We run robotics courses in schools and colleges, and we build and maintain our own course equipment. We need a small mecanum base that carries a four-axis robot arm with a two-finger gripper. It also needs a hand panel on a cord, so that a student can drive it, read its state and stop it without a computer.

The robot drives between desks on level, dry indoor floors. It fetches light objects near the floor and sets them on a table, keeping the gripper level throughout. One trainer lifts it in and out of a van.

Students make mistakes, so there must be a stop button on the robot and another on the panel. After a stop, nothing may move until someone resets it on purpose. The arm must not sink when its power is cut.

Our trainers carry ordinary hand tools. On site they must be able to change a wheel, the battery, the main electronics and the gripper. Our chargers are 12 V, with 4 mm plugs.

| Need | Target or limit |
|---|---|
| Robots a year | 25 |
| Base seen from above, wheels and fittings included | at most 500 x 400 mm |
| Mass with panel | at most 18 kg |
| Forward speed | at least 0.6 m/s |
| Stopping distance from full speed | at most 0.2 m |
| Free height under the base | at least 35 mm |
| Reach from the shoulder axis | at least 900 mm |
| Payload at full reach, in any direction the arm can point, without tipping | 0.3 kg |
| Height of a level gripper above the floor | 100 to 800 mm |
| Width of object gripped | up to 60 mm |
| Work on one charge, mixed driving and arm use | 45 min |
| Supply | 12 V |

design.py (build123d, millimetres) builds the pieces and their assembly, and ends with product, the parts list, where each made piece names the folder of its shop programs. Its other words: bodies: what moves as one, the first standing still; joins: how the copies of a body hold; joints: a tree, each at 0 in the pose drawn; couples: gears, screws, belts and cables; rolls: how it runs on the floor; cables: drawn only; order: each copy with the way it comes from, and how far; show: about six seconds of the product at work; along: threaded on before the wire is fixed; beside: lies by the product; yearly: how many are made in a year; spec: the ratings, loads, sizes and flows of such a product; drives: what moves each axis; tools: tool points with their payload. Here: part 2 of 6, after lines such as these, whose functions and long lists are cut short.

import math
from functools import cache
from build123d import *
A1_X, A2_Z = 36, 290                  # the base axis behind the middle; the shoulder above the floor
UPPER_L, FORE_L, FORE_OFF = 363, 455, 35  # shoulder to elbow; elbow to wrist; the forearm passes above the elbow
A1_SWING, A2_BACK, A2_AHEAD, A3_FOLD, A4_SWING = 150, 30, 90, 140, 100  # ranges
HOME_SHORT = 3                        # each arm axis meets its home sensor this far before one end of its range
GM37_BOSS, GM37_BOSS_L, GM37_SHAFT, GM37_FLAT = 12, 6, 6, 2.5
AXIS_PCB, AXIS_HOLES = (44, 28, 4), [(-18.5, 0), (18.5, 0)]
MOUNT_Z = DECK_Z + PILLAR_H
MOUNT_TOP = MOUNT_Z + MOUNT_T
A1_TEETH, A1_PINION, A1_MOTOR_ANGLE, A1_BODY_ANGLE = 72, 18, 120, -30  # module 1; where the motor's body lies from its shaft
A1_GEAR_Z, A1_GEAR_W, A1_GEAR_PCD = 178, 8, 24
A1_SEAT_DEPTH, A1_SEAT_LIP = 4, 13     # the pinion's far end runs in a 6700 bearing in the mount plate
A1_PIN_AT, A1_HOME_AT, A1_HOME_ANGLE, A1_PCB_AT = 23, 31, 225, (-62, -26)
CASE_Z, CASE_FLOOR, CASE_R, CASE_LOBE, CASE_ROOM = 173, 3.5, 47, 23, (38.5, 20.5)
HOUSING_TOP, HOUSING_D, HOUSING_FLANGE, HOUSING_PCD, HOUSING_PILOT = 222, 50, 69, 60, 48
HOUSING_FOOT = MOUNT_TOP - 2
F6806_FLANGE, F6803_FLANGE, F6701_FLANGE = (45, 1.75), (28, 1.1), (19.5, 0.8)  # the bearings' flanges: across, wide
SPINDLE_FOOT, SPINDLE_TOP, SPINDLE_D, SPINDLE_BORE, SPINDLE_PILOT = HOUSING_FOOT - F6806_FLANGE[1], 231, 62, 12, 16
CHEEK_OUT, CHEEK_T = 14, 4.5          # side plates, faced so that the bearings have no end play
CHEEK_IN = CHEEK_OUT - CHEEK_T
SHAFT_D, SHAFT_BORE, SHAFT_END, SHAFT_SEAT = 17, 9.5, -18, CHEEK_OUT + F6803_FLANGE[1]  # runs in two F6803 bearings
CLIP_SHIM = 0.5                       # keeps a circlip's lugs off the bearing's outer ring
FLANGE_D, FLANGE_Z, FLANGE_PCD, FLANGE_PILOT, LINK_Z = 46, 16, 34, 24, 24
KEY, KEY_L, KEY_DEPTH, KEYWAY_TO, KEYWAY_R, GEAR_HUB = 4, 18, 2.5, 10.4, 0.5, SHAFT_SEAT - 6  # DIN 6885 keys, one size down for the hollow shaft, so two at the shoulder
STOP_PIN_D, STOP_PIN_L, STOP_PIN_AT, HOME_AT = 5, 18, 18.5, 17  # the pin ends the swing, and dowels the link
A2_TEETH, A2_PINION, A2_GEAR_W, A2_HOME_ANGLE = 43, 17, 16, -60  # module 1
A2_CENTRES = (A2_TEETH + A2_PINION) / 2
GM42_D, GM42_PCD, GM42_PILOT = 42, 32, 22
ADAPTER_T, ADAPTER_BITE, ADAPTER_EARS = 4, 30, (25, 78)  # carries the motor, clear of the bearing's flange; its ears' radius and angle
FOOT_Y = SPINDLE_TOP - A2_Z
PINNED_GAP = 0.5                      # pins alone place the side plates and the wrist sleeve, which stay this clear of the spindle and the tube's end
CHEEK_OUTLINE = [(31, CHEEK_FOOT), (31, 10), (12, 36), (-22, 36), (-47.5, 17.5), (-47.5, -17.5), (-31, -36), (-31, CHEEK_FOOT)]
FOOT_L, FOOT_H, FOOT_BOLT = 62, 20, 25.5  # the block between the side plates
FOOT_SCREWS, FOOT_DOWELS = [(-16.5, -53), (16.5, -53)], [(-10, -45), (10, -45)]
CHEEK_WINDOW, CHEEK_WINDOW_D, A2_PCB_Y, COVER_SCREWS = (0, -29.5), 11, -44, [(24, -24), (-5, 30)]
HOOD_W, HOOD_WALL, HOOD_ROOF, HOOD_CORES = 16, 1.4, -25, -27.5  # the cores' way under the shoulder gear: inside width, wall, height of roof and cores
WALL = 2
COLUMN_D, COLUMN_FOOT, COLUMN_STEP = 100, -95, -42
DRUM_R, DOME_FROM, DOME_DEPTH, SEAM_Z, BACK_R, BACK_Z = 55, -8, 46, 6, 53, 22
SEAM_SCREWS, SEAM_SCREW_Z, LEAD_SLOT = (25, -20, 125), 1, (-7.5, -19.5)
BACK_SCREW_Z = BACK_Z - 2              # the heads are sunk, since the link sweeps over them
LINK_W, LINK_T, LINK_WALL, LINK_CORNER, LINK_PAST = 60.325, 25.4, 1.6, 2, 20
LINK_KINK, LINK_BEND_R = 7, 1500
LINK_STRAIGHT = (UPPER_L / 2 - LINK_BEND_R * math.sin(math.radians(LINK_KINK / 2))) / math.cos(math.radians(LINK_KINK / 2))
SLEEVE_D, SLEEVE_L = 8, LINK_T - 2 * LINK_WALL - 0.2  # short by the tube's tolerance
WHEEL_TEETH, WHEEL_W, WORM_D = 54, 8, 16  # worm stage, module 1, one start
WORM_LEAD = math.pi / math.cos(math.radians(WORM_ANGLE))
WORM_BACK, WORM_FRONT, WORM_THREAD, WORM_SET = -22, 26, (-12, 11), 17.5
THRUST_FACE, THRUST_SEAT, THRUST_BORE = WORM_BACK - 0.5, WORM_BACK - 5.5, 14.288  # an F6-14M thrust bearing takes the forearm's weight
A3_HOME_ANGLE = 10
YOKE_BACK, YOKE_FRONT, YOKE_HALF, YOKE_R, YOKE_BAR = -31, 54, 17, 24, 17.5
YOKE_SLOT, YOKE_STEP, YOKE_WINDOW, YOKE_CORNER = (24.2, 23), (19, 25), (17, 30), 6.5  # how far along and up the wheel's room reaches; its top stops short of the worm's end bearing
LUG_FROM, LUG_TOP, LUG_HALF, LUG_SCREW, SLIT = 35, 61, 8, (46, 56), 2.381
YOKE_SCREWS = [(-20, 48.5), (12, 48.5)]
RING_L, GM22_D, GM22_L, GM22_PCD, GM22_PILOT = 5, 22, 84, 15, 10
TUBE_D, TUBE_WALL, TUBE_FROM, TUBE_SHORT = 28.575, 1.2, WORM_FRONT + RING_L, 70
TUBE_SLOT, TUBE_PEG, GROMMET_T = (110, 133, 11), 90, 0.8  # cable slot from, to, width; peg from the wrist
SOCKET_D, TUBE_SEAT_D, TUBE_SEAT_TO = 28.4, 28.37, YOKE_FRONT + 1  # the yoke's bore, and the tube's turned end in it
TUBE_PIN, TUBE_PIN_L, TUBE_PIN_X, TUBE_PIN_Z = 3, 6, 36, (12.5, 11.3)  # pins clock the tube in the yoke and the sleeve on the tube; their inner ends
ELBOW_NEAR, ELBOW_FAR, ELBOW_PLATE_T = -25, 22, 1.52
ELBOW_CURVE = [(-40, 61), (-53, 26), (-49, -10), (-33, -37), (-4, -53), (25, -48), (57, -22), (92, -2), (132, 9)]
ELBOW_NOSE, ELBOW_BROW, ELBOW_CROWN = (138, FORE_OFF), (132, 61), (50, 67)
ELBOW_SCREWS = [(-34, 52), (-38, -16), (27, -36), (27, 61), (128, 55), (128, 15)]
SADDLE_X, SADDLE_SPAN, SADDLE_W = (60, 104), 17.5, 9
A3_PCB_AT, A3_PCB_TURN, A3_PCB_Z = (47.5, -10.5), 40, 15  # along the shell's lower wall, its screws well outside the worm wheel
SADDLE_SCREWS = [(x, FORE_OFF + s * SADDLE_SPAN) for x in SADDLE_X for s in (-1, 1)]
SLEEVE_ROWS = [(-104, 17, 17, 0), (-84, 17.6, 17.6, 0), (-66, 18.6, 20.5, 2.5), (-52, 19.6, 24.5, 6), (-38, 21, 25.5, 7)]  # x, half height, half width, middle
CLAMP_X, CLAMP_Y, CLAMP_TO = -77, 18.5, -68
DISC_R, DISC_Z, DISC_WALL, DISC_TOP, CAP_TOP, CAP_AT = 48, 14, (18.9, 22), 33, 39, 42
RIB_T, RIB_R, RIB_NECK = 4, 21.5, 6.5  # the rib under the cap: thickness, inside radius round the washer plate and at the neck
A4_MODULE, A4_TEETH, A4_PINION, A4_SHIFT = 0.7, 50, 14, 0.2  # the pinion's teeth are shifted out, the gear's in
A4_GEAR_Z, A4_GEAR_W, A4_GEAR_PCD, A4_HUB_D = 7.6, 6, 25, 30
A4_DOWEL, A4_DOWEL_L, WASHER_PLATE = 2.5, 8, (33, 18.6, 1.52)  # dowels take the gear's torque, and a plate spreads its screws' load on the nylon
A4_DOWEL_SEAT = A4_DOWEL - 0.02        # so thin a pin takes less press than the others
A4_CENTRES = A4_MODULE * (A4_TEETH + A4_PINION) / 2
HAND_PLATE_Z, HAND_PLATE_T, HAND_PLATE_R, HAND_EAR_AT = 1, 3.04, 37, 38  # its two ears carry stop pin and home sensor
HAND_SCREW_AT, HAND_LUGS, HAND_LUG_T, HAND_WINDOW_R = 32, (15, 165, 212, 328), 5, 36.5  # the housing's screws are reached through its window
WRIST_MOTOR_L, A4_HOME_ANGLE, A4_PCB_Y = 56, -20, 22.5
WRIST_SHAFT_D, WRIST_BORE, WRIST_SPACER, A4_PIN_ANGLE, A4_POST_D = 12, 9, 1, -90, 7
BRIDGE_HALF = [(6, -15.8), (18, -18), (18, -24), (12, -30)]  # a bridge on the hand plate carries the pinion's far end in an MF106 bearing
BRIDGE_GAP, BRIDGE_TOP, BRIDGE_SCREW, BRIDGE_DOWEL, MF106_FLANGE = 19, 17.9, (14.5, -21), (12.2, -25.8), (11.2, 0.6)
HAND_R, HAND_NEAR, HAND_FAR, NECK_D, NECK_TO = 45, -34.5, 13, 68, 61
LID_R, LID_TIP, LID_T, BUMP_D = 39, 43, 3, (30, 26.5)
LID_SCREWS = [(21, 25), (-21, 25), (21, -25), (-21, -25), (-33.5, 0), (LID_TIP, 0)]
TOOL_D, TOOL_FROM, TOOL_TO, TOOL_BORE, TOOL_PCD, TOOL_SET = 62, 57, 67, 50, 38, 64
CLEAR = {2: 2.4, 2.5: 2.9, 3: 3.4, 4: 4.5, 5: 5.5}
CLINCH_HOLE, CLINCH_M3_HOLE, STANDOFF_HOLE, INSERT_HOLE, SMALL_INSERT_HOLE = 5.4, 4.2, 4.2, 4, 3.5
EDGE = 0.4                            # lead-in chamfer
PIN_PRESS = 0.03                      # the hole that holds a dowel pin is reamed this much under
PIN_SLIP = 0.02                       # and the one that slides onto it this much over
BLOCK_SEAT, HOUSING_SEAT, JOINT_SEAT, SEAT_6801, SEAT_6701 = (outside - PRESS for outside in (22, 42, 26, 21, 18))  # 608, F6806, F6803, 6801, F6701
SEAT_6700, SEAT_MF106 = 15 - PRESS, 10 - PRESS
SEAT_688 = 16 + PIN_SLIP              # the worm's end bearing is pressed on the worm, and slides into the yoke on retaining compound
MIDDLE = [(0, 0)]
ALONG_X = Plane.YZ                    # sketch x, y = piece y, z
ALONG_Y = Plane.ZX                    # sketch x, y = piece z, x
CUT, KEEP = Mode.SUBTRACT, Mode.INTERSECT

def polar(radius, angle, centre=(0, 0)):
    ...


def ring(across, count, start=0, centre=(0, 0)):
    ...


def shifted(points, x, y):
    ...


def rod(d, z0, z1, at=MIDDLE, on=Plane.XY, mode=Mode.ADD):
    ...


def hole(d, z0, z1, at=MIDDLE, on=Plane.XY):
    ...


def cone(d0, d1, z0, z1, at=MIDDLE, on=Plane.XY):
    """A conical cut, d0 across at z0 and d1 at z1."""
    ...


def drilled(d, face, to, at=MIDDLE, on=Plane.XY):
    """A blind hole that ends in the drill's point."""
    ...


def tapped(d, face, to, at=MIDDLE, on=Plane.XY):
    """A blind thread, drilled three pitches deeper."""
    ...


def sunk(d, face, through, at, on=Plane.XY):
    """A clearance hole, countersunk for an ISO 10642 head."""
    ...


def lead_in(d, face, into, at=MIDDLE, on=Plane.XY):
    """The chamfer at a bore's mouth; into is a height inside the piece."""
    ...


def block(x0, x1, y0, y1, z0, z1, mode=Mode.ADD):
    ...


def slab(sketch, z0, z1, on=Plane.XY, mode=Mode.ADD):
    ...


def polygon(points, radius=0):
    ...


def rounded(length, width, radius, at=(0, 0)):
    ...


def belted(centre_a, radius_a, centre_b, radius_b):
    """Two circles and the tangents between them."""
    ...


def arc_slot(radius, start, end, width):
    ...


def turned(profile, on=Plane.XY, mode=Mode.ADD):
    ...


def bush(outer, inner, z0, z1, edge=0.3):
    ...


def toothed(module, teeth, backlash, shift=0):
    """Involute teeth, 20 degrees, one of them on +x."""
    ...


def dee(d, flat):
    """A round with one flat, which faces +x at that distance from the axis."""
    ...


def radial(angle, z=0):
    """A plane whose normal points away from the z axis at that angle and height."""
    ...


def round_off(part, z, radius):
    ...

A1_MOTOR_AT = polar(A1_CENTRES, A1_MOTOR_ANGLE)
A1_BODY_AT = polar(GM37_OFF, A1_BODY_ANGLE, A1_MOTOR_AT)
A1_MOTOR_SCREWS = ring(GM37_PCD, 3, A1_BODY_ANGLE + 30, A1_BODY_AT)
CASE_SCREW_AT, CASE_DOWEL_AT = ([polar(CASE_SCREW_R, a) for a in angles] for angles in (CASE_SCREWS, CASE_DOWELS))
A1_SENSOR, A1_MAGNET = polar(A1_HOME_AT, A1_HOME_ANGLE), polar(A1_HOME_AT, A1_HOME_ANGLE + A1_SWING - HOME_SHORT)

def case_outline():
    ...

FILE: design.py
def case_room():
    with BuildSketch() as s:
        Circle(CASE_ROOM[0])
        with Locations(A1_BODY_AT):
            Circle(CASE_ROOM[1])
    return s.sketch


def case_opening():
    """The cable's way, and the arc in which the stop pin swings; the tongue that is left ends the turn."""
    tongue = 180 - A1_SWING - 8
    with BuildSketch() as s:
        Circle(A1_PIN_AT + 3.5)
        add(polygon([polar(r, A1_MOTOR_ANGLE + a) for r, a in ((18.5, -tongue), (40, -tongue), (40, tongue), (18.5, tongue))]), mode=CUT)
        fillet([v for v in s.vertices() if math.hypot(v.X, v.Y) > A1_PIN_AT and abs(v.Y) > 1e-3], 3.3)
    return s.sketch


def make_gear_case():
    floor = CASE_Z + CASE_FLOOR
    with BuildPart() as case:
        slab(case_outline(), CASE_Z, MOUNT_Z)
        slab(case_room(), floor, MOUNT_Z, mode=CUT)
        slab(case_opening(), CASE_Z, floor, mode=CUT)
        hole(GM37_BOSS, CASE_Z, floor, [A1_MOTOR_AT])
        lead_in(GM37_BOSS, CASE_Z, floor, [A1_MOTOR_AT])
        sunk(3, floor, CASE_Z, A1_MOTOR_SCREWS)
        hole(CLEAR[3], CASE_Z, MOUNT_Z, CASE_SCREW_AT)
        hole(3 + PIN_SLIP, CASE_Z, MOUNT_Z, CASE_DOWEL_AT)
        lead_in(3 + PIN_SLIP, MOUNT_Z, CASE_Z, CASE_DOWEL_AT)
        hole(4, CASE_Z, floor, [A1_SENSOR])
    return case.part


HOUSING_PROFILE = [(HOUSING_SEAT, HOUSING_FOOT, 0.3), (HOUSING_PILOT - 0.05, HOUSING_FOOT, 0.3), (HOUSING_PILOT - 0.05, MOUNT_TOP), (HOUSING_FLANGE, MOUNT_TOP, EDGE),
                   (HOUSING_FLANGE, MOUNT_TOP + 5, EDGE), (HOUSING_D, MOUNT_TOP + 5), (HOUSING_D, HOUSING_TOP, EDGE), (HOUSING_SEAT, HOUSING_TOP, 0.3)]


def make_spindle_housing():
    with BuildPart() as housing:
        turned(HOUSING_PROFILE)
        hole(CLEAR[4], MOUNT_TOP, MOUNT_TOP + 5, ring(HOUSING_PCD, 4, 45))
    return housing.part


SPINDLE_SEAT = HOUSING_TOP + F6806_FLANGE[1]
SPINDLE_PROFILE = [(18, SPINDLE_FOOT, 0.3), (30, SPINDLE_FOOT, 0.3), (30, SPINDLE_SEAT), (33, SPINDLE_SEAT), (33, SPINDLE_SEAT + 1), (SPINDLE_D, SPINDLE_SEAT + 1, EDGE),
                   (SPINDLE_D, SPINDLE_TOP, EDGE), (SPINDLE_PILOT - 0.05, SPINDLE_TOP), (SPINDLE_PILOT - 0.05, SPINDLE_TOP + 3, EDGE), (SPINDLE_BORE, SPINDLE_TOP + 3),
                   (SPINDLE_BORE, SPINDLE_SEAT), (18, SPINDLE_SEAT - 3)]
FOOT_BOLTS, A1_GEAR_SCREWS = [(-FOOT_BOLT, 0), (FOOT_BOLT, 0)], ring(A1_GEAR_PCD, 4, 45)


def make_spindle():
    with BuildPart() as spindle:
        turned(SPINDLE_PROFILE)
        hole(5, SPINDLE_SEAT + 1, SPINDLE_TOP, FOOT_BOLTS)
        tapped(3, SPINDLE_FOOT, SPINDLE_FOOT + 8, A1_GEAR_SCREWS)
    return spindle.part


def make_spindle_liner():
    """Keeps the twisting cores off the bores of gear, spindle and block; its hood, between the side plates, keeps them out of the shoulder gear."""
    top, half, wall = SPINDLE_TOP + FOOT_H, CHEEK_IN - 0.3, HOOD_W / 2 + HOOD_WALL
    with BuildPart() as liner:
        turned([(0, A1_GEAR_Z - 1), (SPINDLE_BORE - 0.6, A1_GEAR_Z - 1, 0.3), (SPINDLE_BORE - 0.6, top), (0, top)])
        block(-wall, wall, -half, half, top, A2_Z + HOOD_ROOF + HOOD_WALL)
        slab(rounded(HOOD_W, A2_Z + HOOD_ROOF - top - 1.5, 1.5, (0, (A2_Z + HOOD_ROOF + top + 1.5) / 2)), -half, half, Plane.XZ, CUT)
        hole(9, A1_GEAR_Z - 1, top + 1.5)
        lead_in(9, A1_GEAR_Z - 1, top)
        cone(10.6, 9, top + 1.5, top + 0.7)
    return liner.part


BACKLASH = 0.04                       # of each gear
A1_GEAR_TOP = A1_GEAR_Z + A1_GEAR_W
A1_GEAR_PROFILE = [(SPINDLE_BORE, A1_GEAR_Z, 1), (A1_TEETH + 2, A1_GEAR_Z), (A1_TEETH + 2, A1_GEAR_TOP), (33, A1_GEAR_TOP), (33, SPINDLE_FOOT), (17.95, SPINDLE_FOOT),
                   (17.95, SPINDLE_FOOT + 3, EDGE), (SPINDLE_BORE, SPINDLE_FOOT + 3)]
A1_PIN = polar(A1_PIN_AT, A1_MOTOR_ANGLE + 180)


def make_base_gear():
    with BuildPart() as gear:
        turned(A1_GEAR_PROFILE)
        slab(toothed(1, A1_TEETH, BACKLASH), A1_GEAR_Z, SPINDLE_FOOT + 3, mode=KEEP)
        hole(CLEAR[3], A1_GEAR_Z, SPINDLE_FOOT, A1_GEAR_SCREWS)
        hole(4 - PIN_PRESS, A1_GEAR_Z, A1_GEAR_TOP, [A1_PIN])
        hole(3.1, A1_GEAR_Z, A1_GEAR_Z + 2, [A1_MAGNET])
    return gear.part


A1_PINION_Z = CASE_Z + GM37_BOSS_L + 0.5
PINIONS = {"base": (1, A1_PINION, 0, MOUNT_Z - 0.5 - A1_PINION_Z, GM37_SHAFT, GM37_FLAT), "shoulder": (1, A2_PINION, 0, A2_GEAR_W + 1, 8, 3),
           "wrist": (A4_MODULE, A4_PINION, A4_SHIFT, A4_GEAR_W + 1, 4, 1.5)}  # module, teeth, their shift, width, the motor's shaft and its flat


def journal_of(name, shoulder, d, gap, length):
    """A pinion's far end: a shoulder that bears on the inner ring only, and the bearing's seat."""
    width = PINIONS[name][3]
    return [(shoulder, width), (shoulder, width + gap), (d, width + gap), (d, width + gap + length, EDGE)]


A4_PINION_Z, A4_JOURNAL_GAP = A4_GEAR_Z - 0.5, 0.4
A1_JOURNAL = journal_of("base", 11.4, 10, 0.5, A1_SEAT_DEPTH)  # in a 6700
A2_JOURNAL = journal_of("shoulder", 13.5, 12, CHEEK_IN - (A2_GEAR_W + 1) / 2, 5)  # in a 6801
A4_JOURNAL = journal_of("wrist", 7.2, 6 - PIN_SLIP, A4_JOURNAL_GAP, 3)  # slides into an MF106 on retaining compound, so that nothing is pressed against the motor


def pinion_blank(module, teeth, shift, width, journal=()):
    """The teeth are chamfered at the end that slides into mesh."""
    tip = module * (teeth + 2 + 2 * shift)
    return [(tip, 0), (tip, width, 0.5 * module), *journal]


def pinion(module, teeth, shift, width, shaft, flat, journal=()):
    blank = pinion_blank(module, teeth, shift, width, journal)
    length = blank[-1][1]
    with BuildPart() as part:
        slab(toothed(module, teeth, BACKLASH, shift), 0, length)
        turned([(0, 0), (blank[0][0] + 1, 0), (blank[0][0] + 1, width, 0.5 * module + 0.5), *journal, (0, length)], mode=KEEP)
        slab(dee(shaft + 0.03, flat + 0.015), 0, length, mode=CUT)
    return part.part


def make_base_pinion():
    return pinion(*PINIONS["base"], A1_JOURNAL)


def make_shoulder_pinion():
    return pinion(*PINIONS["shoulder"], A2_JOURNAL)


def make_wrist_pinion():
    return pinion(*PINIONS["wrist"], A4_JOURNAL)


# ================================================================ A2: x forward, y up, z along the axis
A2_MOTOR_AT = (-A2_CENTRES, 0)
ADAPTER_EAR_AT = [polar(ADAPTER_EARS[0], s * ADAPTER_EARS[1]) for s in (-1, 1)]
ADAPTER_SCREWS, A2_SENSOR = shifted(ADAPTER_EAR_AT, *A2_MOTOR_AT), polar(HOME_AT, A2_HOME_ANGLE)
A2_PCB_HOLES = shifted(AXIS_HOLES, 0, A2_PCB_Y)
A2_SLOT = (STOP_PIN_AT, 90 - A2_AHEAD - LINK_KINK / 2 - 1, 90 + A2_BACK - LINK_KINK / 2 + 1, STOP_PIN_D + 0.6)
A3_SLOT = (STOP_PIN_AT, 180 + LINK_KINK / 2 - 1, 180 + LINK_KINK / 2 + A3_FOLD + 1, STOP_PIN_D + 0.6)


def make_shoulder_block():
    with BuildPart() as foot:
        block(-FOOT_L / 2, FOOT_L / 2, FOOT_Y, FOOT_Y + FOOT_H, -CHEEK_IN, CHEEK_IN)
        hole(SPINDLE_BORE, FOOT_Y, 0, on=ALONG_Y)
        hole(SPINDLE_PILOT, FOOT_Y, FOOT_Y + 3.5, on=ALONG_Y)
        lead_in(SPINDLE_PILOT, FOOT_Y, 0, on=ALONG_Y)
        hole(CLEAR[5], FOOT_Y, 0, [(0, x) for x, _ in FOOT_BOLTS], ALONG_Y)
        hole(4, -CHEEK_IN, CHEEK_IN, FOOT_SCREWS)
        hole(3 - PIN_PRESS, -CHEEK_IN, CHEEK_IN, FOOT_DOWELS)
        lead_in(3 - PIN_PRESS, CHEEK_IN, 0, FOOT_DOWELS)
    return foot.part


# The second seat takes the motor's adapter in one plate, and the pinion's bearing in the other.
CHEEK_SEATS = [(JOINT_SEAT, MIDDLE), (SEAT_6801, [A2_MOTOR_AT]), (3 + PIN_SLIP, FOOT_DOWELS)]


def make_shoulder_plate():
    with BuildPart() as plate:
        slab(polygon(CHEEK_OUTLINE, 3), 0, CHEEK_T)
        slab(arc_slot(*A2_SLOT), 0, CHEEK_T, mode=CUT)
        for d, at in CHEEK_SEATS:
            hole(d, 0, CHEEK_T, at)
            lead_in(d, 0, CHEEK_T, at)
            lead_in(d, CHEEK_T, 0, at)
        hole(CHEEK_WINDOW_D, 0, CHEEK_T, [CHEEK_WINDOW])
        hole(CLEAR[4], 0, CHEEK_T, FOOT_SCREWS)
        hole(3, 0, CHEEK_T, COVER_SCREWS)
        hole(4, 0, CHEEK_T, ADAPTER_SCREWS + [A2_SENSOR])
        hole(STANDOFF_HOLE, 0, CHEEK_T, A2_PCB_HOLES)
    return plate.part


ADAPTER_PILOT, GM42_SCREWS = SEAT_6801 - 0.04, ring(GM42_PCD, 4, 45)
ADAPTER_BLANK_D = 2 * ADAPTER_EARS[0] + 10
ADAPTER_PROFILE = [(12, 2.2), (GM42_PILOT, 2.2), (GM42_PILOT, 0, 0.3), (ADAPTER_BLANK_D, 0), (ADAPTER_BLANK_D, ADAPTER_T), (ADAPTER_PILOT, ADAPTER_T),
                   (ADAPTER_PILOT, ADAPTER_T + 2, 0.3), (12, ADAPTER_T + 2)]


def adapter_outline():
    with BuildSketch() as s:
        for ear in ADAPTER_EAR_AT:
            add(belted((0, 0), GM42_D / 2, ear, 4.5))
        with Locations((A2_CENTRES, 0)):
            Circle(ADAPTER_BITE / 2, mode=CUT)
    return s.sketch


def make_motor_adapter():
    """Screwed to the motor on the bench; the two go on after the shaft's circlip, by the ears."""
    with BuildPart() as adapter:
        turned(ADAPTER_PROFILE)
        slab(adapter_outline(), 0, ADAPTER_T + 2, mode=KEEP)
        sunk(4, ADAPTER_T, 0, GM42_SCREWS)
        hole(CLEAR[4], 0, ADAPTER_T, ADAPTER_EAR_AT)
    return adapter.part


CLIP_SEAT = -SHAFT_SEAT - CLIP_SHIM
CLIP_GROOVE = (16.2, CLIP_SEAT - 1.1, CLIP_SEAT)  # DIN 471, 17 mm
SHAFT_PROFILE = [(SHAFT_BORE, SHAFT_END, 1), (SHAFT_D, SHAFT_END, 0.3), (SHAFT_D, SHAFT_SEAT), (19.5, SHAFT_SEAT), (19.5, FLANGE_Z), (FLANGE_D, FLANGE_Z, EDGE),
                 (FLANGE_D, LINK_Z, EDGE), (FLANGE_PILOT - 0.1, LINK_Z), (FLANGE_PILOT - 0.1, LINK_Z + 1.5, EDGE), (SHAFT_BORE, LINK_Z + 1.5, 1)]
FLANGE_SCREWS = ring(FLANGE_PCD, 4, 45)


def key_outline():
    with BuildSketch() as s:
        SlotOverall(KEY_L, KEY, rotation=90)
    return s.sketch


def make_joint_shaft():
    with BuildPart() as shaft:
        turned(SHAFT_PROFILE)
        turned([(d, z) for d, z, _ in bush(SHAFT_D + 1, *CLIP_GROOVE)], mode=CUT)
        slab(key_outline(), SHAFT_D / 2 - KEY_DEPTH, SHAFT_D, ALONG_X, CUT)
        slab(key_outline(), -SHAFT_D, KEY_DEPTH - SHAFT_D / 2, ALONG_X, CUT)
        hole(4, FLANGE_Z, LINK_Z, FLANGE_SCREWS)
        hole(STOP_PIN_D - PIN_PRESS, FLANGE_Z, LINK_Z, [(STOP_PIN_AT, 0)])
        lead_in(STOP_PIN_D - PIN_PRESS, LINK_Z, 0, [(STOP_PIN_AT, 0)])
    return shaft.part


GEAR_BORE, GEAR_HUB_D, SHIM_D, GEAR_BOSS = SHAFT_D + 0.02, 24, 19.8, GEAR_HUB + 1  # the bosses bear on the inner rings
A2_GEAR_PROFILE = [(GEAR_BORE, -GEAR_BOSS, 0.3), (SHIM_D, -GEAR_BOSS), (SHIM_D, -GEAR_HUB), (GEAR_HUB_D, -GEAR_HUB), (GEAR_HUB_D, -A2_GEAR_W / 2), (A2_TEETH + 2, -A2_GEAR_W / 2),
                   (A2_TEETH + 2, A2_GEAR_W / 2), (GEAR_HUB_D, A2_GEAR_W / 2), (GEAR_HUB_D, GEAR_HUB), (SHIM_D, GEAR_HUB), (SHIM_D, GEAR_BOSS), (GEAR_BORE, GEAR_BOSS, 0.3)]
A2_MAGNET = polar(HOME_AT, A2_HOME_ANGLE - 90 - A2_BACK + HOME_SHORT + LINK_KINK / 2)  # under the sensor when the link leans right back
A3_MAGNET = polar(HOME_AT, A3_HOME_ANGLE - 180 - HOME_SHORT - LINK_KINK / 2)  # under the sensor when the elbow is straight
A3_SENSOR = polar(HOME_AT, A3_HOME_ANGLE)


def make_shoulder_gear():
    with BuildPart() as gear:
        turned(A2_GEAR_PROFILE)
        slab(toothed(1, A2_TEETH, BACKLASH), -GEAR_BOSS, GEAR_BOSS, mode=KEEP)
        slab(rounded(2 * KEYWAY_TO, KEY, KEYWAY_R), -GEAR_BOSS, GEAR_BOSS, mode=CUT)
        hole(3.1, -A2_GEAR_W / 2, 2 - A2_GEAR_W / 2, [A2_MAGNET])
    return gear.part


def shoulder_skin(inset):
    """Column, drum and dome as one body, or the room inside them."""
    with BuildPart() as skin:
        with BuildSketch(Plane.XZ):
            with BuildLine():
                dome = EllipticalCenterArc((0, DOME_FROM), DRUM_R - inset, DOME_DEPTH - inset, start_angle=270, arc_size=90)
                Polyline(dome @ 1, (DRUM_R - inset, SEAM_Z), (0, SEAM_Z), dome @ 0)
            make_face()
        revolve(axis=Axis.Z)
        rod(COLUMN_D - 2 * inset, COLUMN_FOOT - inset, -3, on=ALONG_Y)
        split(bisect_by=Plane.XY.offset(SEAM_Z), keep=Keep.BOTTOM)
    return skin.part


def make_shoulder_dome():
    with BuildPart() as cover:
        add(shoulder_skin(0))
        rod(GM42_D + 6, -48, DOME_FROM - 4, [A2_MOTOR_AT])
        add(shoulder_skin(WALL), mode=CUT)
        hole(GM42_D + 1, -70, -CHEEK_OUT + 1, [A2_MOTOR_AT])
        slab(belted(A2_MOTOR_AT, 3.1, (LEAD_SLOT[0], LEAD_SLOT[1] - 2), 3), -70, -CHEEK_OUT - 8, mode=CUT)  # open, so that the dome slides over the plugged lead
        for angle in SEAM_SCREWS:
            hole(CLEAR[3], DRUM_R - 5, DRUM_R + 1, on=radial(angle, SEAM_SCREW_Z))
            hole(6.4, DRUM_R - 0.4, DRUM_R + 1, on=radial(angle, SEAM_SCREW_Z))
    return cover.part


def shoulder_back_skin(inset):
    with BuildPart() as drum:
        rod(2 * (BACK_R - inset), SEAM_Z - inset, BACK_Z - inset)
        round_off(drum, BACK_Z - inset, 4 - inset)
        if not inset:
            turned([(0, SEAM_Z), (2 * DRUM_R, SEAM_Z), (2 * DRUM_R, SEAM_Z + 2), (2 * BACK_R - 2, SEAM_Z + 6), (0, SEAM_Z + 6)])
    with BuildPart() as skin:
        rod(COLUMN_D - 2 * inset, COLUMN_FOOT - inset, -3, on=ALONG_Y)
        slab(polygon([(COLUMN_STEP - inset, BACK_Z - 4 - inset), (0, BACK_Z - 4 - inset), (0, 60), (COLUMN_STEP - 12 - inset, 60), (COLUMN_STEP - inset, BACK_Z + 4)]), -60, 60, ALONG_X, CUT)
        add(drum.part)
        split(bisect_by=Plane.XY.offset(SEAM_Z - inset), keep=Keep.TOP)
    return skin.part


LUG_R = DRUM_R - WALL - 0.3


def make_shoulder_back():
    with BuildPart() as lugs:
        for angle in SEAM_SCREWS:
            with Locations(Rot(0, 0, angle)):
                block(LUG_R - 6.5, LUG_R + 1, -4.5, 4.5, SEAM_SCREW_Z - 4.5, SEAM_Z + 6)
        rod(2 * LUG_R, -10, BACK_Z, mode=KEEP)
    with BuildPart() as cover:
        add(shoulder_back_skin(0))
        add(shoulder_back_skin(WALL), mode=CUT)
        add(lugs.part)
        rod(10, CHEEK_OUT, BACK_Z - 1, COVER_SCREWS)
        rod(5, CHEEK_IN + 5.4, BACK_Z - 1, ring(21, 2, 90, A2_MOTOR_AT))  # keep the pinion's bearing in
        hole(CLEAR[3], CHEEK_OUT, BACK_Z, COVER_SCREWS)
        hole(6.4, BACK_SCREW_Z, BACK_Z, COVER_SCREWS)
        hole(FLANGE_D + 2, CHEEK_OUT, BACK_Z)
        for angle in SEAM_SCREWS:
            hole(INSERT_HOLE, LUG_R - 5.2, LUG_R + 0.2, on=radial(angle, SEAM_SCREW_Z))
    return cover.part


# ================================================================ upper link
LINK_ENDS = [Rot(0, 0, -LINK_KINK / 2), Pos(UPPER_L, 0, 0) * Rot(0, 0, 180 + LINK_KINK / 2)]  # x points into the tube
LINK_MID = LINK_Z + LINK_T / 2


def make_upper_link():
    start, first, second, end = ((LINK_ENDS[k] * Pos(x, 0, LINK_MID)).position for k, x in ((0, -LINK_PAST), (0, LINK_STRAIGHT), (1, LINK_STRAIGHT), (1, -LINK_PAST)))
    with BuildPart() as link:
        with BuildLine() as path:
            lead = Line(start, first)
            TangentArc(first, second, tangent=lead % 1)
            Line(second, end)
        with BuildSketch(Plane(start, x_dir=(0, 0, 1), z_dir=lead % 0)):
            RectangleRounded(LINK_T, LINK_W, LINK_CORNER)
            RectangleRounded(LINK_T - 2 * LINK_WALL, LINK_W - 2 * LINK_WALL, LINK_CORNER - LINK_WALL, mode=CUT)
        sweep(path=path.line)
        for place in LINK_ENDS:
            hole(FLANGE_PILOT, LINK_Z - 1, LINK_MID, on=Plane(place))
            hole(STOP_PIN_D + 0.1, LINK_Z - 1, LINK_MID, [(STOP_PIN_AT, 0)], Plane(place))
            hole(CLEAR[4], LINK_Z - 1, LINK_Z + LINK_T + 1, FLANGE_SCREWS, Plane(place))
    return link.part


def make_link_plug():
    """Closes the tube's end, and holds the four sleeves that the flange screws squeeze."""
    z0, z1, half = LINK_Z + LINK_WALL + 0.25, LINK_Z + LINK_T - LINK_WALL - 0.25, LINK_W / 2 - LINK_WALL - 0.25
    with BuildPart() as plug:
        rod(2 * math.hypot(LINK_PAST, LINK_W / 2), LINK_Z, LINK_Z + LINK_T)
        fillet(plug.edges().filter_by(GeomType.CIRCLE), 2)
        split(bisect_by=Plane.YZ.offset(-LINK_PAST), keep=Keep.BOTTOM)
        slab(polygon([(-LINK_PAST, -half), (-10, -half), (-6, -19), (17, -19), (19, -17), (19, 17), (17, 19), (-6, 19), (-10, half), (-LINK_PAST, half)]), z0, z1)
        slab(rounded(40, 11, 5, (13, 0)), z0, z1 - 3, mode=CUT)
        hole(SLEEVE_D + 0.3, z0, z1, FLANGE_SCREWS)
    return plug.part


SLEEVE_PROFILE = bush(SLEEVE_D - 0.2, CLEAR[4], 0, SLEEVE_L)


def make_link_sleeve():
    with BuildPart() as sleeve:
        turned(SLEEVE_PROFILE)
    return sleeve.part


# ================================================================ A3: x along the forearm, y toward the worm, z along the axis
WORM_LINE = Plane((0, FORE_OFF, 0), x_dir=(0, -1, 0), z_dir=(1, 0, 0))
RING_SET, YOKE_PIN = (WORM_FRONT + RING_L / 2, FORE_OFF), (TUBE_PIN_X, FORE_OFF)


def yoke_outline():
    low, high = FORE_OFF - YOKE_BAR, FORE_OFF + YOKE_BAR
    with BuildSketch() as s:
        add(polygon([(YOKE_BACK, high), (YOKE_BACK, low - 6), polar(YOKE_R, 203), (YOKE_R, 0), (YOKE_R, low), (YOKE_FRONT, low), (YOKE_FRONT, LUG_TOP), (LUG_FROM, LUG_TOP), (LUG_FROM, high)]))
        Circle(YOKE_R)
        for corner, radius in (((YOKE_R, low), 6.5), ((LUG_FROM, high), 6.5), ((YOKE_BACK, high), 6.5)):
            fillet(s.vertices().sort_by_distance(corner)[0], radius)
    return s.sketch


def yoke_rooms():
    """The wheel's slot and its window into the worm's bore, seen from below: (sketch, how far up)."""
    return [(rounded(2 * CHEEK_IN, 70, YOKE_CORNER, (0, YOKE_SLOT[0] - 35)), YOKE_SLOT[1]), (rounded(2 * CHEEK_IN, 2 * YOKE_STEP[0], YOKE_CORNER), YOKE_STEP[1]),
            (rounded(2 * CHEEK_IN, YOKE_STEP[0] + YOKE_WINDOW[0], YOKE_CORNER, (0, (YOKE_STEP[0] - YOKE_WINDOW[0]) / 2)), YOKE_WINDOW[1])]


YOKE_BORES = [(SOCKET_D, WORM_FRONT), (SEAT_6801, WORM_BACK + 5), (SEAT_688, THRUST_FACE), (THRUST_BORE, THRUST_SEAT), (7, YOKE_BACK)]  # the last is for pushing out
YOKE_MOUTHS = [YOKE_FRONT, WORM_FRONT, WORM_BACK + 5]


def yoke_waist():
    """Where the yoke keeps its whole thickness; its cheeks are as thin as the shoulder's side plates."""
    with BuildSketch() as s:
        add(polygon([(-50, YOKE_R), (16, YOKE_R), (32, FORE_OFF - YOKE_BAR), (80, FORE_OFF - YOKE_BAR), (80, 80), (-50, 80)]))
        fillet(s.vertices().sort_by_distance((16, YOKE_R))[0], 12)
    return s.sketch


def make_elbow_yoke():
    with BuildPart() as yoke:
        slab(yoke_waist(), -YOKE_HALF, YOKE_HALF)
        slab(yoke_outline(), -YOKE_HALF, YOKE_HALF, mode=KEEP)
        slab(yoke_outline(), -CHEEK_OUT, CHEEK_OUT)
        for s in (-1, 1):
            block(20, 60, FORE_OFF + YOKE_BAR, 70, s * LUG_HALF, s * 20, CUT)
        block(-40, YOKE_R + 8, -40, FORE_OFF - YOKE_BAR, -CHEEK_IN, CHEEK_IN, CUT)
        for room, top in yoke_rooms():
            slab(room, 0, top, ALONG_Y, CUT)
        hole(JOINT_SEAT, -YOKE_HALF, YOKE_HALF)
        for s in (-1, 1):
            lead_in(JOINT_SEAT, s * CHEEK_OUT, 0)
        slab(arc_slot(*A3_SLOT), CHEEK_IN, YOKE_HALF, mode=CUT)
        for d, to in YOKE_BORES:
            hole(d, to, YOKE_FRONT, on=WORM_LINE)
        for (d, _), mouth in zip(YOKE_BORES, YOKE_MOUTHS):
            lead_in(d, mouth, YOKE_BACK, on=WORM_LINE)
        slab(rounded(SLIT, 40, SLIT / 2 - 0.001, (0, LUG_FROM - 3 + 20)), FORE_OFF, LUG_TOP, ALONG_Y, CUT)
        hole(4, 0, LUG_HALF, [LUG_SCREW])
        hole(CLEAR[4], -LUG_HALF, 0, [LUG_SCREW])
        hole(2.5, -YOKE_HALF, 0, [RING_SET])
        hole(TUBE_PIN - PIN_PRESS, 0, YOKE_HALF, [YOKE_PIN])
        lead_in(TUBE_PIN - PIN_PRESS, YOKE_HALF, 0, [YOKE_PIN])
        hole(4, -CHEEK_OUT, -CHEEK_IN, [A3_SENSOR])
        tapped(3, YOKE_HALF, YOKE_HALF - 7, YOKE_SCREWS)
    return yoke.part


WORM_NECK, WORM_BORE_TO = 13, 12.5
WORM_END, WORM_COLLAR = THRUST_SEAT + 0.5, WORM_BACK + 5  # the 688 lies against the collar and clear of its seat's floor, so it takes no thrust
WORM_PROFILE = [(0, WORM_END), (6, WORM_END, 0.3), (6, THRUST_FACE), (8, THRUST_FACE, 0.3), (8, WORM_COLLAR), (10.3, WORM_COLLAR), (10.3, WORM_THREAD[0] - 2),
                (WORM_NECK, WORM_THREAD[0] - 2), (WORM_D + 2, WORM_THREAD[0] + 0.5), (WORM_D + 2, WORM_THREAD[1] - 2.5), (WORM_NECK, WORM_THREAD[1]), (WORM_NECK, WORM_FRONT - 5),
                (12, WORM_FRONT - 5), (12, WORM_FRONT, 0.3), (0, WORM_FRONT)]
WORM_ROOT_D, WORM_GAP = WORM_D - 2.5, WORM_LEAD / 2 + 0.01  # the groove's floor, and its width on the pitch line


def make_worm():
    """A right-hand worm; its groove passes through +x at z = 0."""
    wide = lambda r: WORM_GAP / 2 + (r - WORM_D / 2) * math.tan(math.radians(20))
    floor, top = WORM_ROOT_D / 2, WORM_D / 2 + 1.3
    section = Plane.XZ.location * polygon([(floor, -wide(floor)), (top, -wide(top)), (top, wide(top)), (floor, wide(floor))])
    groove = Solid.sweep(section.face(), Wire([Edge.make_helix(WORM_LEAD, WORM_LEAD, WORM_D / 2)]), is_frenet=True)
    with BuildPart() as worm:
        with Locations(Rot(0, 0, 37)):
            turned(WORM_PROFILE)
        for k in range(-5, 4):
            add(Pos(0, 0, k * WORM_LEAD) * groove, mode=CUT)
        drilled(4, WORM_FRONT, WORM_BORE_TO)
        hole(3, 0, 8, on=radial(0, WORM_SET))
    return worm.part


RING_PROFILE = [(GM22_PILOT, 2.4), (19.4, 2.4), (19.4, 0), (SOCKET_D - 0.05, 0, 0.3), (SOCKET_D - 0.05, RING_L, 0.3), (GM22_PILOT, RING_L, 0.3)]
RING_SCREWS = ring(GM22_PCD, 4, 45)


def make_motor_ring():
    with BuildPart() as part:
        turned(RING_PROFILE)
        hole(2.2, 0, RING_L, RING_SCREWS)
    return part.part

def elbow_outline(grow):
    with BuildSketch() as s:
        with BuildLine():
            Spline(*ELBOW_CURVE)
            ThreePointArc(ELBOW_CURVE[-1], ELBOW_NOSE, ELBOW_BROW)
            ThreePointArc(ELBOW_BROW, ELBOW_CROWN, ELBOW_CURVE[0])
        make_face()
        fillet(s.vertices(), 5)
        if grow:
            offset(amount=grow)
    return s.sketch


ELBOW_SEAT, ELBOW_FLOOR = ELBOW_NEAR + ELBOW_PLATE_T, ELBOW_FAR - WALL
A3_PCB_HOLES = [polar(along, A3_PCB_TURN, A3_PCB_AT) for along, _ in AXIS_HOLES]
SADDLE_HALF = SADDLE_SPAN + 3.4


def make_elbow_shell():
    with BuildPart() as room:
        slab(elbow_outline(0), ELBOW_NEAR, ELBOW_FLOOR)
        round_off(room, ELBOW_FLOOR, 2.5)
    with BuildPart() as posts:
        for x, y in ELBOW_SCREWS:
            wall = elbow_outline(0).wire().closest_points(Vertex(x, y, 0))[0]
            slab(belted((x, y), 4, (wall.X, wall.Y), 4.5), ELBOW_SEAT, ELBOW_SEAT + 8)
        slab(elbow_outline(1), ELBOW_NEAR, ELBOW_FAR, mode=KEEP)
    with BuildPart() as shell:
        slab(elbow_outline(WALL), ELBOW_NEAR, ELBOW_FAR)
        round_off(shell, ELBOW_FAR, 4.5)
        add(room.part, mode=CUT)
        add(posts.part)
        for x in SADDLE_X:
            block(x - SADDLE_W / 2, x + SADDLE_W / 2, FORE_OFF - SADDLE_HALF, FORE_OFF + SADDLE_HALF + 1, 0.5, ELBOW_FLOOR + 1)
        rod(8, YOKE_HALF, ELBOW_FLOOR + 1, YOKE_SCREWS)
        rod(6.5, A3_PCB_Z, ELBOW_FLOOR + 1, A3_PCB_HOLES)
        hole(FLANGE_D + 2, ELBOW_FLOOR - 1, ELBOW_FAR)
        hole(TUBE_D + 0.04, YOKE_FRONT, 120, on=WORM_LINE)
        hole(TUBE_D + 0.7, 120, 150, on=WORM_LINE)
        hole(CLEAR[3], YOKE_HALF, ELBOW_FAR, YOKE_SCREWS)
        hole(INSERT_HOLE, ELBOW_SEAT, ELBOW_SEAT + 6, ELBOW_SCREWS)
        hole(INSERT_HOLE, 0.5, 8.5, SADDLE_SCREWS)
        hole(SMALL_INSERT_HOLE, A3_PCB_Z, ELBOW_FLOOR + 0.5, A3_PCB_HOLES)
    return shell.part


def make_saddle_cap():
    with BuildPart() as cap:
        for x in SADDLE_X:
            block(x - SADDLE_W / 2, x + SADDLE_W / 2, FORE_OFF - SADDLE_HALF, FORE_OFF + SADDLE_HALF, ELBOW_SEAT, -0.5)
        block(*SADDLE_X, FORE_OFF - 12, FORE_OFF + 12, ELBOW_SEAT, ELBOW_SEAT + 3)
        hole(TUBE_D + 0.04, 0, 150, on=WORM_LINE)
        hole(CLEAR[3], ELBOW_SEAT, 0, SADDLE_SCREWS)
    return cap.part


def make_elbow_plate():
    with BuildPart() as plate:
        slab(elbow_outline(-0.4), 0, ELBOW_PLATE_T)
        hole(CLEAR[3], 0, ELBOW_PLATE_T, ELBOW_SCREWS + SADDLE_SCREWS)
    return plate.part


TUBE_TO = FORE_L - TUBE_SHORT


def tube_slot(grow=0):
    start, end, width = TUBE_SLOT
    return rounded(width + 2 * grow, end - start + 2 * grow, width / 2 + grow - 0.001, (0, (start + end) / 2))


def tube_notch():
    """Open at the elbow end, so that the tube slides onto the yoke's pin."""
    with BuildSketch() as s:
        with Locations((TUBE_FROM, 0)):
            SlotCenterToCenter(2 * (TUBE_PIN_X + 0.5 - TUBE_FROM), TUBE_PIN + PIN_SLIP)
    return s.sketch


TUBE_BORE = TUBE_D - 2 * TUBE_WALL
TUBE_PROFILE = [(TUBE_BORE, TUBE_FROM), (TUBE_SEAT_D, TUBE_FROM, 0.3), (TUBE_SEAT_D, TUBE_SEAT_TO), (TUBE_D, TUBE_SEAT_TO + 0.3), (TUBE_D, TUBE_TO), (TUBE_BORE, TUBE_TO)]


def make_forearm_tube():
    with BuildPart() as tube:
        turned(TUBE_PROFILE, ALONG_X)
        slab(tube_slot(), -TUBE_D, 0, ALONG_Y, CUT)
        slab(tube_notch(), 0, TUBE_D, mode=CUT)
        hole(TUBE_PIN + PIN_SLIP, 0, TUBE_D, [(FORE_L - TUBE_PEG, 0)])
    return tube.part


# ================================================================ A4: the sleeve's x runs along the forearm, the hand's toward the fingers
CLAMP_SCREWS, CAP_SCREWS = [(CLAMP_X, -CLAMP_Y), (CLAMP_X, CLAMP_Y)], ring(2 * CAP_AT, 3)
A4_GEAR_SCREWS, A4_GEAR_DOWELS, A4_MOTOR_AT = ring(A4_GEAR_PCD, 3), ring(A4_GEAR_PCD, 3, 60), (0, -A4_CENTRES)
A4_MOTOR_SCREWS, A4_SENSOR, A4_PIN = shifted(RING_SCREWS, *A4_MOTOR_AT), polar(HAND_EAR_AT, A4_HOME_ANGLE), polar(HAND_EAR_AT, A4_PIN_ANGLE)
A4_MAGNET = polar(HAND_EAR_AT, A4_HOME_ANGLE + A4_SWING - HOME_SHORT)  # over the sensor when the hand is bent right up
A4_POST_TURN = A4_SWING + 2 + 2 * math.degrees(math.asin((A4_POST_D + 4) / (4 * HAND_EAR_AT)))
A4_POSTS = [polar(HAND_EAR_AT, A4_PIN_ANGLE + s * A4_POST_TURN) for s in (-1, 1)]
HAND_SCREWS, A4_PCB_HOLES = [polar(HAND_SCREW_AT, a) for a in HAND_LUGS], shifted(AXIS_HOLES, 0, A4_PCB_Y)
HAND_PLATE_TOP, A4_POST_Z, A4_DOWEL_Z = HAND_PLATE_Z + HAND_PLATE_T, 10.5, DISC_WALL[1] - A4_DOWEL_L
BRIDGE_SCREWS, BRIDGE_DOWELS = ([(-x, y), (x, y)] for x, y in (BRIDGE_SCREW, BRIDGE_DOWEL))


def sleeve_skin(inset, rows=SLEEVE_ROWS):
    return Solid.make_loft([Wire([Edge.make_ellipse(half_z - inset, half_y - inset, Plane((x, 0, mid), x_dir=(0, 0, 1), z_dir=(1, 0, 0)))]) for x, half_y, half_z, mid in rows])


@cache
def whole_sleeve():
    with BuildPart() as sleeve:
        add(sleeve_skin(0))
        rod(10, -8, 9, CLAMP_SCREWS)
        hole(2 * HAND_R + 2, -30, DISC_Z)
        hole(TUBE_D + 0.04, -110, PINNED_GAP - TUBE_SHORT, on=ALONG_X)
    return sleeve.part


def sleeve_rib():
    """Carries the hand's side loads from the gear's seat into the neck; the cores run between its two legs."""
    with BuildSketch() as s:
        add(belted((0, 0), RIB_R + RIB_T, (-DISC_R, 0), RIB_NECK + RIB_T))
        add(belted((0, 0), RIB_R, (-DISC_R, 0), RIB_NECK), mode=CUT)
        Circle(DISC_R - WALL / 2, mode=KEEP)
    return s.sketch


def make_wrist_sleeve():
    with BuildPart() as passage:
        loft([Face(Wire([Edge.make_circle(r, Plane((x, 0, z), z_dir=(1, 0, 0)))])) for x, z, r in ((-TUBE_SHORT - 1, 0, 12.8), (-58, 12, 11), (-49, 22.5, 5.5), (-40, 27.2, 5))], ruled=True)
    with BuildPart() as sleeve:
        add(whole_sleeve())
        block(-110, CLAMP_TO, -30, 30, -30, 0.4, CUT)
        rod(2 * DISC_R, DISC_Z, DISC_TOP)
        hole(2 * (DISC_R - WALL), DISC_Z, DISC_WALL[0])
        hole(2 * (DISC_R - WALL), DISC_WALL[1], CAP_TOP)
        hole(2 * DISC_R + 0.6, DISC_TOP, CAP_TOP)
        slab(sleeve_rib(), DISC_WALL[1], DISC_TOP)
        block(WALL / 2 - DISC_R, WALL + RIB_T - DISC_R, -RIB_NECK, RIB_NECK, DISC_Z, DISC_WALL[0])  # the floor of the cores' passage
        add(passage.part, mode=CUT)
        rod(9, DISC_WALL[1], DISC_TOP, CAP_SCREWS)
        rod(A4_POST_D, A4_POST_Z, DISC_WALL[0], A4_POSTS + [A4_MAGNET])
        hole(TUBE_PIN + PIN_SLIP, 0, TUBE_D, [(-TUBE_PEG, 0)])
        hole(F6701_FLANGE[0] + 0.3, DISC_Z, DISC_TOP)
        hole(CLEAR[2.5], DISC_Z, DISC_TOP, A4_GEAR_SCREWS)
        hole(A4_DOWEL + PIN_SLIP, *DISC_WALL, A4_GEAR_DOWELS)
        lead_in(A4_DOWEL + PIN_SLIP, *DISC_WALL, A4_GEAR_DOWELS)
        hole(INSERT_HOLE, DISC_TOP - 6, DISC_TOP, CAP_SCREWS)
        hole(INSERT_HOLE, 0, 7, CLAMP_SCREWS)
        hole(3.2, A4_POST_Z, A4_POST_Z + 2, [A4_MAGNET])
    return sleeve.part


def make_sleeve_clamp():
    with BuildPart() as clamp:
        add(whole_sleeve())
        block(-110, CLAMP_TO - 0.3, -30, 30, -30, -0.4, KEEP)
        hole(CLEAR[3], -30, 0, CLAMP_SCREWS)
        hole(6.2, -30, -6, CLAMP_SCREWS)
    return clamp.part


def make_wrist_cap():
    with BuildPart() as cap:
        rod(2 * DISC_R, DISC_TOP, CAP_TOP)
        round_off(cap, CAP_TOP, 4)
        turned([(0, DISC_TOP), (2 * (DISC_R - WALL), DISC_TOP), (2 * (DISC_R - WALL), CAP_TOP - 2 * WALL), (2 * (DISC_R - 2 * WALL), CAP_TOP - WALL), (0, CAP_TOP - WALL)], mode=CUT)
        rod(9, DISC_TOP, CAP_TOP - WALL, CAP_SCREWS)
        hole(CLEAR[3], DISC_TOP, CAP_TOP, CAP_SCREWS)
        hole(6.2, CAP_TOP - WALL, CAP_TOP, CAP_SCREWS)
    return cap.part


def make_washer_plate():
    """Under the heads of the wrist gear's screws; it also keeps the dowels in."""
    outside, inside, thick = WASHER_PLATE
    with BuildPart() as plate:
        rod(outside, 0, thick)
        hole(inside, 0, thick)
        hole(CLEAR[2.5], 0, thick, A4_GEAR_SCREWS)
    return plate.part


A4_GEAR_TOP, A4_TIP = A4_GEAR_Z + A4_GEAR_W, A4_MODULE * (A4_TEETH + 2 - 2 * A4_SHIFT)
WRIST_GEAR_PROFILE = [(SEAT_6701, A4_GEAR_Z, 0.3), (A4_TIP, A4_GEAR_Z), (A4_TIP, A4_GEAR_TOP), (A4_HUB_D, A4_GEAR_TOP), (A4_HUB_D, DISC_WALL[0], 0.3), (SEAT_6701, DISC_WALL[0], 0.3)]


def make_wrist_gear():
    with BuildPart() as gear:
        turned(WRIST_GEAR_PROFILE)
        slab(toothed(A4_MODULE, A4_TEETH, BACKLASH, -A4_SHIFT), A4_GEAR_Z, DISC_WALL[0], mode=KEEP)
        tapped(2.5, DISC_WALL[0], DISC_WALL[0] - 6.5, A4_GEAR_SCREWS)
        drilled(A4_DOWEL_SEAT, DISC_WALL[0], A4_DOWEL_Z - 1, A4_GEAR_DOWELS)
        lead_in(A4_DOWEL_SEAT, DISC_WALL[0], 0, A4_GEAR_DOWELS)
    return gear.part


A4_SEATS = (A4_GEAR_Z - F6701_FLANGE[1], DISC_WALL[0] + F6701_FLANGE[1])  # the outer faces of two F6701 bearings
WRIST_CLIP_Z = A4_SEATS[1] + WRIST_SPACER  # the spacer bears on the inner ring only
WRIST_SHAFT_END, WRIST_SHAFT_TOP, WRIST_GROOVE = -3.5, WRIST_CLIP_Z + 3, (11.5, WRIST_CLIP_Z, WRIST_CLIP_Z + 1.1)  # DIN 471, 12 mm: it goes on along the shaft
WRIST_SHAFT_PROFILE = [(WRIST_BORE, WRIST_SHAFT_END, 0.2), (WRIST_SHAFT_D, WRIST_SHAFT_END, 0.5), (WRIST_SHAFT_D, HAND_PLATE_TOP), (18, HAND_PLATE_TOP, 0.2), (18, A4_SEATS[0] - 0.8, 0.2),
                       (13.6, A4_SEATS[0] - 0.8), (13.6, A4_SEATS[0]), (WRIST_SHAFT_D, A4_SEATS[0]), (WRIST_SHAFT_D, WRIST_SHAFT_TOP, 0.3), (WRIST_BORE, WRIST_SHAFT_TOP, 0.3)]


def make_wrist_shaft():
    with BuildPart() as shaft:
        turned(WRIST_SHAFT_PROFILE)
        turned([(d, z) for d, z, _ in bush(WRIST_SHAFT_D + 1, *WRIST_GROOVE)], mode=CUT)
    return shaft.part


HAND_PLATE_BORES = [(WRIST_SHAFT_D + 0.03, MIDDLE), (GM22_PILOT, [A4_MOTOR_AT])]


def make_hand_plate():
    with BuildPart() as plate:
        rod(2 * HAND_PLATE_R, 0, HAND_PLATE_T)
        for angle in (A4_HOME_ANGLE, A4_PIN_ANGLE):
            slab(belted(polar(HAND_PLATE_R - 4.5, angle), 4.4, polar(HAND_EAR_AT, angle), 4.4), 0, HAND_PLATE_T)
        for d, at in HAND_PLATE_BORES + [(A4_DOWEL_SEAT, BRIDGE_DOWELS), (4 - PIN_PRESS, [A4_PIN])]:
            hole(d, 0, HAND_PLATE_T, at)
            lead_in(d, HAND_PLATE_T, 0, at)
        hole(CLEAR[2], 0, HAND_PLATE_T, A4_MOTOR_SCREWS)
        hole(CLEAR[3], 0, HAND_PLATE_T, BRIDGE_SCREWS)
        hole(CLINCH_M3_HOLE, 0, HAND_PLATE_T, HAND_SCREWS)
        hole(4, 0, HAND_PLATE_T, [A4_SENSOR])
        hole(STANDOFF_HOLE, 0, HAND_PLATE_T, A4_PCB_HOLES)
        hole(17, 0, HAND_PLATE_T, [(-20, -3), (20, -3)])  # lightening
        slab(rounded(23, 19, 8, (0, A4_PCB_Y)), 0, HAND_PLATE_T, mode=CUT)
    return plate.part


A4_JOURNAL_Z = A4_PINION_Z + A4_GEAR_W + 1 + A4_JOURNAL_GAP
BRIDGE_UNDER = A4_JOURNAL_Z + MF106_FLANGE[1]
BRIDGE_THREAD, BRIDGE_DOWEL_DEPTH = 8.5, 6


def bridge_outline():
    return polygon(BRIDGE_HALF[::-1] + [(-x, y) for x, y in BRIDGE_HALF], 1.5)


def make_pinion_bridge():
    """Stands over the wrist pinion on two dowels, in line with the motor's pilot."""
    with BuildPart() as bridge:
        slab(bridge_outline(), HAND_PLATE_TOP, BRIDGE_TOP)
        block(-BRIDGE_GAP / 2, BRIDGE_GAP / 2, -HAND_R, 0, HAND_PLATE_TOP, BRIDGE_UNDER, CUT)
        hole(SEAT_MF106, BRIDGE_UNDER, BRIDGE_TOP, [A4_MOTOR_AT])
        cone(SEAT_MF106 + 0.5, SEAT_MF106, BRIDGE_UNDER, BRIDGE_UNDER + 0.25, [A4_MOTOR_AT])
        tapped(3, HAND_PLATE_TOP, HAND_PLATE_TOP + BRIDGE_THREAD, BRIDGE_SCREWS)
        drilled(A4_DOWEL + PIN_SLIP, HAND_PLATE_TOP, HAND_PLATE_TOP + BRIDGE_DOWEL_DEPTH, BRIDGE_DOWELS)
        lead_in(A4_DOWEL + PIN_SLIP, HAND_PLATE_TOP, BRIDGE_TOP, BRIDGE_DOWELS)
    return bridge.part


TOOL_SCREWS, LID_FACE = ring(TOOL_PCD, 4, 45), HAND_NEAR - LID_T


def lid_outline():
    return belted((0, 0), LID_R, (LID_TIP, 0), 6)


def hand_window():
    """Under the lid, all the floor is open but for the lid's bosses."""
    with BuildSketch() as s:
        Circle(HAND_WINDOW_R)
        for x, y in LID_SCREWS:
            add(belted((x, y), 4.2, (1.3 * x, 1.3 * y), 6), mode=CUT)
    return s.sketch
